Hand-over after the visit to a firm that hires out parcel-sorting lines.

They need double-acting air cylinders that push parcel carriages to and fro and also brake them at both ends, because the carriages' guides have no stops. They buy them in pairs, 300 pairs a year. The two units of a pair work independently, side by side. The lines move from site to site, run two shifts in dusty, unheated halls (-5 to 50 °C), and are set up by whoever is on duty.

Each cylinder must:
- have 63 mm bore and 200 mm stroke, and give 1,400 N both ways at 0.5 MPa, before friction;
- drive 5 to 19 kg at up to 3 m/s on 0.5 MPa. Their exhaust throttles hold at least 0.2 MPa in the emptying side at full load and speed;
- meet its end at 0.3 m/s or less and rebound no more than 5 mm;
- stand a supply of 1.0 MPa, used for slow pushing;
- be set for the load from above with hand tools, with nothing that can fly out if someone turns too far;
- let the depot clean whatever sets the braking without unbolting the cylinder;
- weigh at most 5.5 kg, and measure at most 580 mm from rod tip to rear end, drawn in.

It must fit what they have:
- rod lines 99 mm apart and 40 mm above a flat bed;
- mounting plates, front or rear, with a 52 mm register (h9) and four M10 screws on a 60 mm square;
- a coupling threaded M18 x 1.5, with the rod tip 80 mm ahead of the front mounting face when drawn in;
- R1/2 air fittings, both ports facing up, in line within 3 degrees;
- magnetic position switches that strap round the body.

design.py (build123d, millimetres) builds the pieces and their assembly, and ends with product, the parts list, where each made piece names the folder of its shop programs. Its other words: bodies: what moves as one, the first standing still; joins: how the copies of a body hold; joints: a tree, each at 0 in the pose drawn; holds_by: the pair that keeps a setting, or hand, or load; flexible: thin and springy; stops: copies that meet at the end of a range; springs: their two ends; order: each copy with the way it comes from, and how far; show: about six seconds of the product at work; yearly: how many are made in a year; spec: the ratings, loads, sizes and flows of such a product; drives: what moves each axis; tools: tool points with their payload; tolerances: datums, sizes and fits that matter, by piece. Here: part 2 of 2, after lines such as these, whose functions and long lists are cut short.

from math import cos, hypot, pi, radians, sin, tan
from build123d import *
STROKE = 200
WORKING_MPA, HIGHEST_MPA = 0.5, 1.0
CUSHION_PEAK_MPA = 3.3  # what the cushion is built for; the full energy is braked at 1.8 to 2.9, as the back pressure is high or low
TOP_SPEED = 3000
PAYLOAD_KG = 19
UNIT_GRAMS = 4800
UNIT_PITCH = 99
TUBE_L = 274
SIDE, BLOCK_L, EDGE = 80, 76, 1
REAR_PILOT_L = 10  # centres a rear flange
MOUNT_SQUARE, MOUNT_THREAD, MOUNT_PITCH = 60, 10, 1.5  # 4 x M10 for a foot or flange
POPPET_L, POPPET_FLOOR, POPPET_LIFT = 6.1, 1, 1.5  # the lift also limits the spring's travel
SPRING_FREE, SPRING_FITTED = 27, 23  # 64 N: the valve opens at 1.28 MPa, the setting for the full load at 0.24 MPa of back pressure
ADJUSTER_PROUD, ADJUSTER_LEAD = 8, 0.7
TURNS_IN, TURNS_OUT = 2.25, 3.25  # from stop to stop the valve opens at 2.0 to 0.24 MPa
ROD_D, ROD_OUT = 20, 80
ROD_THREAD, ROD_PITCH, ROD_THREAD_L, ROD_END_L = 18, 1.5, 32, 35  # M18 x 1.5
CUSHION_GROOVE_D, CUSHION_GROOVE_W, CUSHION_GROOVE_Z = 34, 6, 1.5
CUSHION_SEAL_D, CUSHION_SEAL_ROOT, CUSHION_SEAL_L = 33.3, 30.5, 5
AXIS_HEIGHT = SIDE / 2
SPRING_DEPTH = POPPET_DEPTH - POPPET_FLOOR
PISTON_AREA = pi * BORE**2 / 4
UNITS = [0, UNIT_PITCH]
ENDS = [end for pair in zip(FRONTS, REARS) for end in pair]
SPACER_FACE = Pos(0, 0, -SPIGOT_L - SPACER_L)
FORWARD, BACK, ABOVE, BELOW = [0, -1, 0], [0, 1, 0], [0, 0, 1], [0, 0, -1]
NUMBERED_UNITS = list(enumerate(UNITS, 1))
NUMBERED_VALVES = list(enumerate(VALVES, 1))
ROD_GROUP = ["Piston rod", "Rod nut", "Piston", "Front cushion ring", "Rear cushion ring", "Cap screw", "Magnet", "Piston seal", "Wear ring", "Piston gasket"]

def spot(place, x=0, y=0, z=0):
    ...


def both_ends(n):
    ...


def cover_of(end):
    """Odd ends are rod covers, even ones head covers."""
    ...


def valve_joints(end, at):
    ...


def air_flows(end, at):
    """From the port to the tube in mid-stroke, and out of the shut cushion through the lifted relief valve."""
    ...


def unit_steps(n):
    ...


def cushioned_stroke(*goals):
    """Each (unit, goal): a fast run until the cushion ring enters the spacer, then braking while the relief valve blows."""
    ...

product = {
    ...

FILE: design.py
    "bodies": {
        "frame": [f"Tube-{n}" for n, _ in NUMBERED_UNITS],  # two separate cylinders, which only lie side by side
        # The rod nut runs free on its thread until it is jammed against the user's coupling
        **{f"rod {n}": [f"{piece}-{n}" for piece in ROD_GROUP] + [f"Bumper-{end}" for end in both_ends(n)] for n, _ in NUMBERED_UNITS},
        **{f"poppet {end}": [f"Poppet-{end}"] for end, _ in NUMBERED_VALVES},
        **{f"check seal {end}": [f"Cushion seal-{end}"] for end, _ in NUMBERED_VALVES},
        **{f"adjuster {end}": [f"Adjusting screw-{end}"] for end, _ in NUMBERED_VALVES},
        **{f"lock nut {end}": [f"Lock nut-{end}"] for end, _ in NUMBERED_VALVES},
    },
    "joins": [
        *[[f"Rod bush-{n}", f"Rod cover-{n}", "press"] for n, _ in NUMBERED_UNITS],
        *[[f"Label-{n}", f"Tube-{n}", "glue"] for n, _ in NUMBERED_UNITS],
        *[[f"Cushion spacer-{end}", cover_of(end), "press"] for end, _ in NUMBERED_VALVES],
        # These are screwed tight; the glue is their thread locker, of medium strength on covers and collars, weak on set screws
        *[[f"Tube-{n}", cover_of(end), "glue"] for n, _ in NUMBERED_UNITS for end in both_ends(n)],
        *[[f"{piece}-{end}", cover_of(end), "glue"] for end, _ in NUMBERED_VALVES for piece in ("Valve collar", "Set screw")],
        *[[f"{piece}-{n}", f"Rear cushion ring-{n}", "glue"] for n, _ in NUMBERED_UNITS for piece in ("Piston rod", "Cap screw")],
    ],
    "joints": [
        # Air drives the stroke; the round rod is free to spin
        *[{"name": f"stroke {n}", "type": "turn-slide", "on": "frame", "moves": f"rod {n}", "at": [x, 0, AXIS_HEIGHT], "axis": FORWARD, "range": [0, STROKE]}
          for n, x in NUMBERED_UNITS],
        *[{"name": f"check {end}", "type": "slide", "on": "frame", "moves": f"check seal {end}", "at": spot(at * SPACER_FACE), "axis": BACK if end % 2 else FORWARD,
           "range": [0, round(CUSHION_GROOVE_W - CUSHION_SEAL_L, 2)], "holds_by": "load"} for end, at in enumerate(ENDS, 1)],
        *[joint for end, at in NUMBERED_VALVES for joint in valve_joints(end, at)],
    ],
    "stops": [
        *[{"joint": f"stroke {n}.slide", "at": at, "between": [f"Bumper-{end}", f"Cushion spacer-{end}"]} for n, _ in NUMBERED_UNITS for end, at in zip(both_ends(n), (STROKE, 0))],
        *[{"joint": f"{joint} {end}", "at": at, "between": [f"{mover}-{end}", f"{stop}-{end}"]} for end, _ in NUMBERED_VALVES for joint, at, mover, stop in (
            ("relief", 0, "Poppet", "Valve seat"), ("relief", POPPET_LIFT, "Poppet", "Valve guide"),
            ("setting", -360 * TURNS_IN, "Adjusting screw", "Valve guide"), ("setting", 360 * TURNS_OUT, "Adjusting screw", "Valve collar"))],
    ],
    "springs": [
        {"copy": f"Valve spring-{end}", "from": [f"poppet {end}", spot(at, z=-SPRING_DEPTH)], "to": [f"adjuster {end}", spot(at, z=SPRING_FITTED - SPRING_DEPTH)]}
        for end, at in NUMBERED_VALVES],
    # The machine's meter-out throttles keep 0.2 MPa of back pressure or more at the full load.
    # Supply: filtered air at 0.05 to 1.0 MPa from the machine's five-port valve, at the two ports of each unit. Nothing is electric.
    # Rated and peak are the push at working and at highest pressure; the pull is a tenth less
    "drives": [
        {"joint": f"stroke {n}.slide", "by": [f"Tube-{n}", f"Piston-{n}"], "rated": int(WORKING_MPA * PISTON_AREA), "peak": int(HIGHEST_MPA * PISTON_AREA),
         "speed": TOP_SPEED, "brake": False} for n, _ in NUMBERED_UNITS],
    # The payload rides on the machine's own guide: the rod drives it and doesn't bear its weight
    "tools": [{"on": f"Piston rod-{n}", "at": [x, -ROD_OUT, AXIS_HEIGHT], "payload_kg": PAYLOAD_KG} for n, x in NUMBERED_UNITS],
    # Threaded pieces are screwed home, and soft or split rings are stretched or folded into their grooves
    "order": [step for n, _ in NUMBERED_UNITS for step in unit_steps(n)],
    "show": [
        *cushioned_stroke((1, STROKE)), *cushioned_stroke((1, 0), (2, STROKE)), *cushioned_stroke((2, 0)),
        *cushioned_stroke((1, STROKE), (2, STROKE)), *cushioned_stroke((1, 0), (2, 0)),
    ],
    "spec": {
        "grams": UNIT_GRAMS * len(UNITS),
        "size": [ROD_OUT + 2 * BLOCK_L + TUBE_L + REAR_PILOT_L, UNIT_PITCH + SIDE, SIDE + ADJUSTER_PROUD],
        "mates": [
            # The ports are Rp1/2, which has the diameter and pitch of G1/2
            *[[cover_of(end), face] for end, _ in NUMBERED_VALVES for face in ("G1/2", f"M{MOUNT_THREAD}", f"holes {MOUNT_SQUARE}")],
            *[[f"Piston rod-{n}", f"M{ROD_THREAD}x{ROD_PITCH}"] for n, _ in NUMBERED_UNITS]],
        "work": [
            {"drive": f"stroke {n}.slide", "by": "fluid", "out": f"stroke {n}.slide", "travel": STROKE,
             "newtons": int(WORKING_MPA * (PISTON_AREA - pi * ROD_D**2 / 4)), "rated": int(WORKING_MPA * PISTON_AREA)} for n, _ in NUMBERED_UNITS],
        "loads": [
            *[{"in": f"Tube-{n}", "bar": 10 * CUSHION_PEAK_MPA} for n, _ in NUMBERED_UNITS],
            *[{"joint": f"stroke {n}.slide", "newtons": int(HIGHEST_MPA * PISTON_AREA)} for n, _ in NUMBERED_UNITS]],
        "flows": [flow for end, at in enumerate(ENDS, 1) for flow in air_flows(end, at)],
    },
}
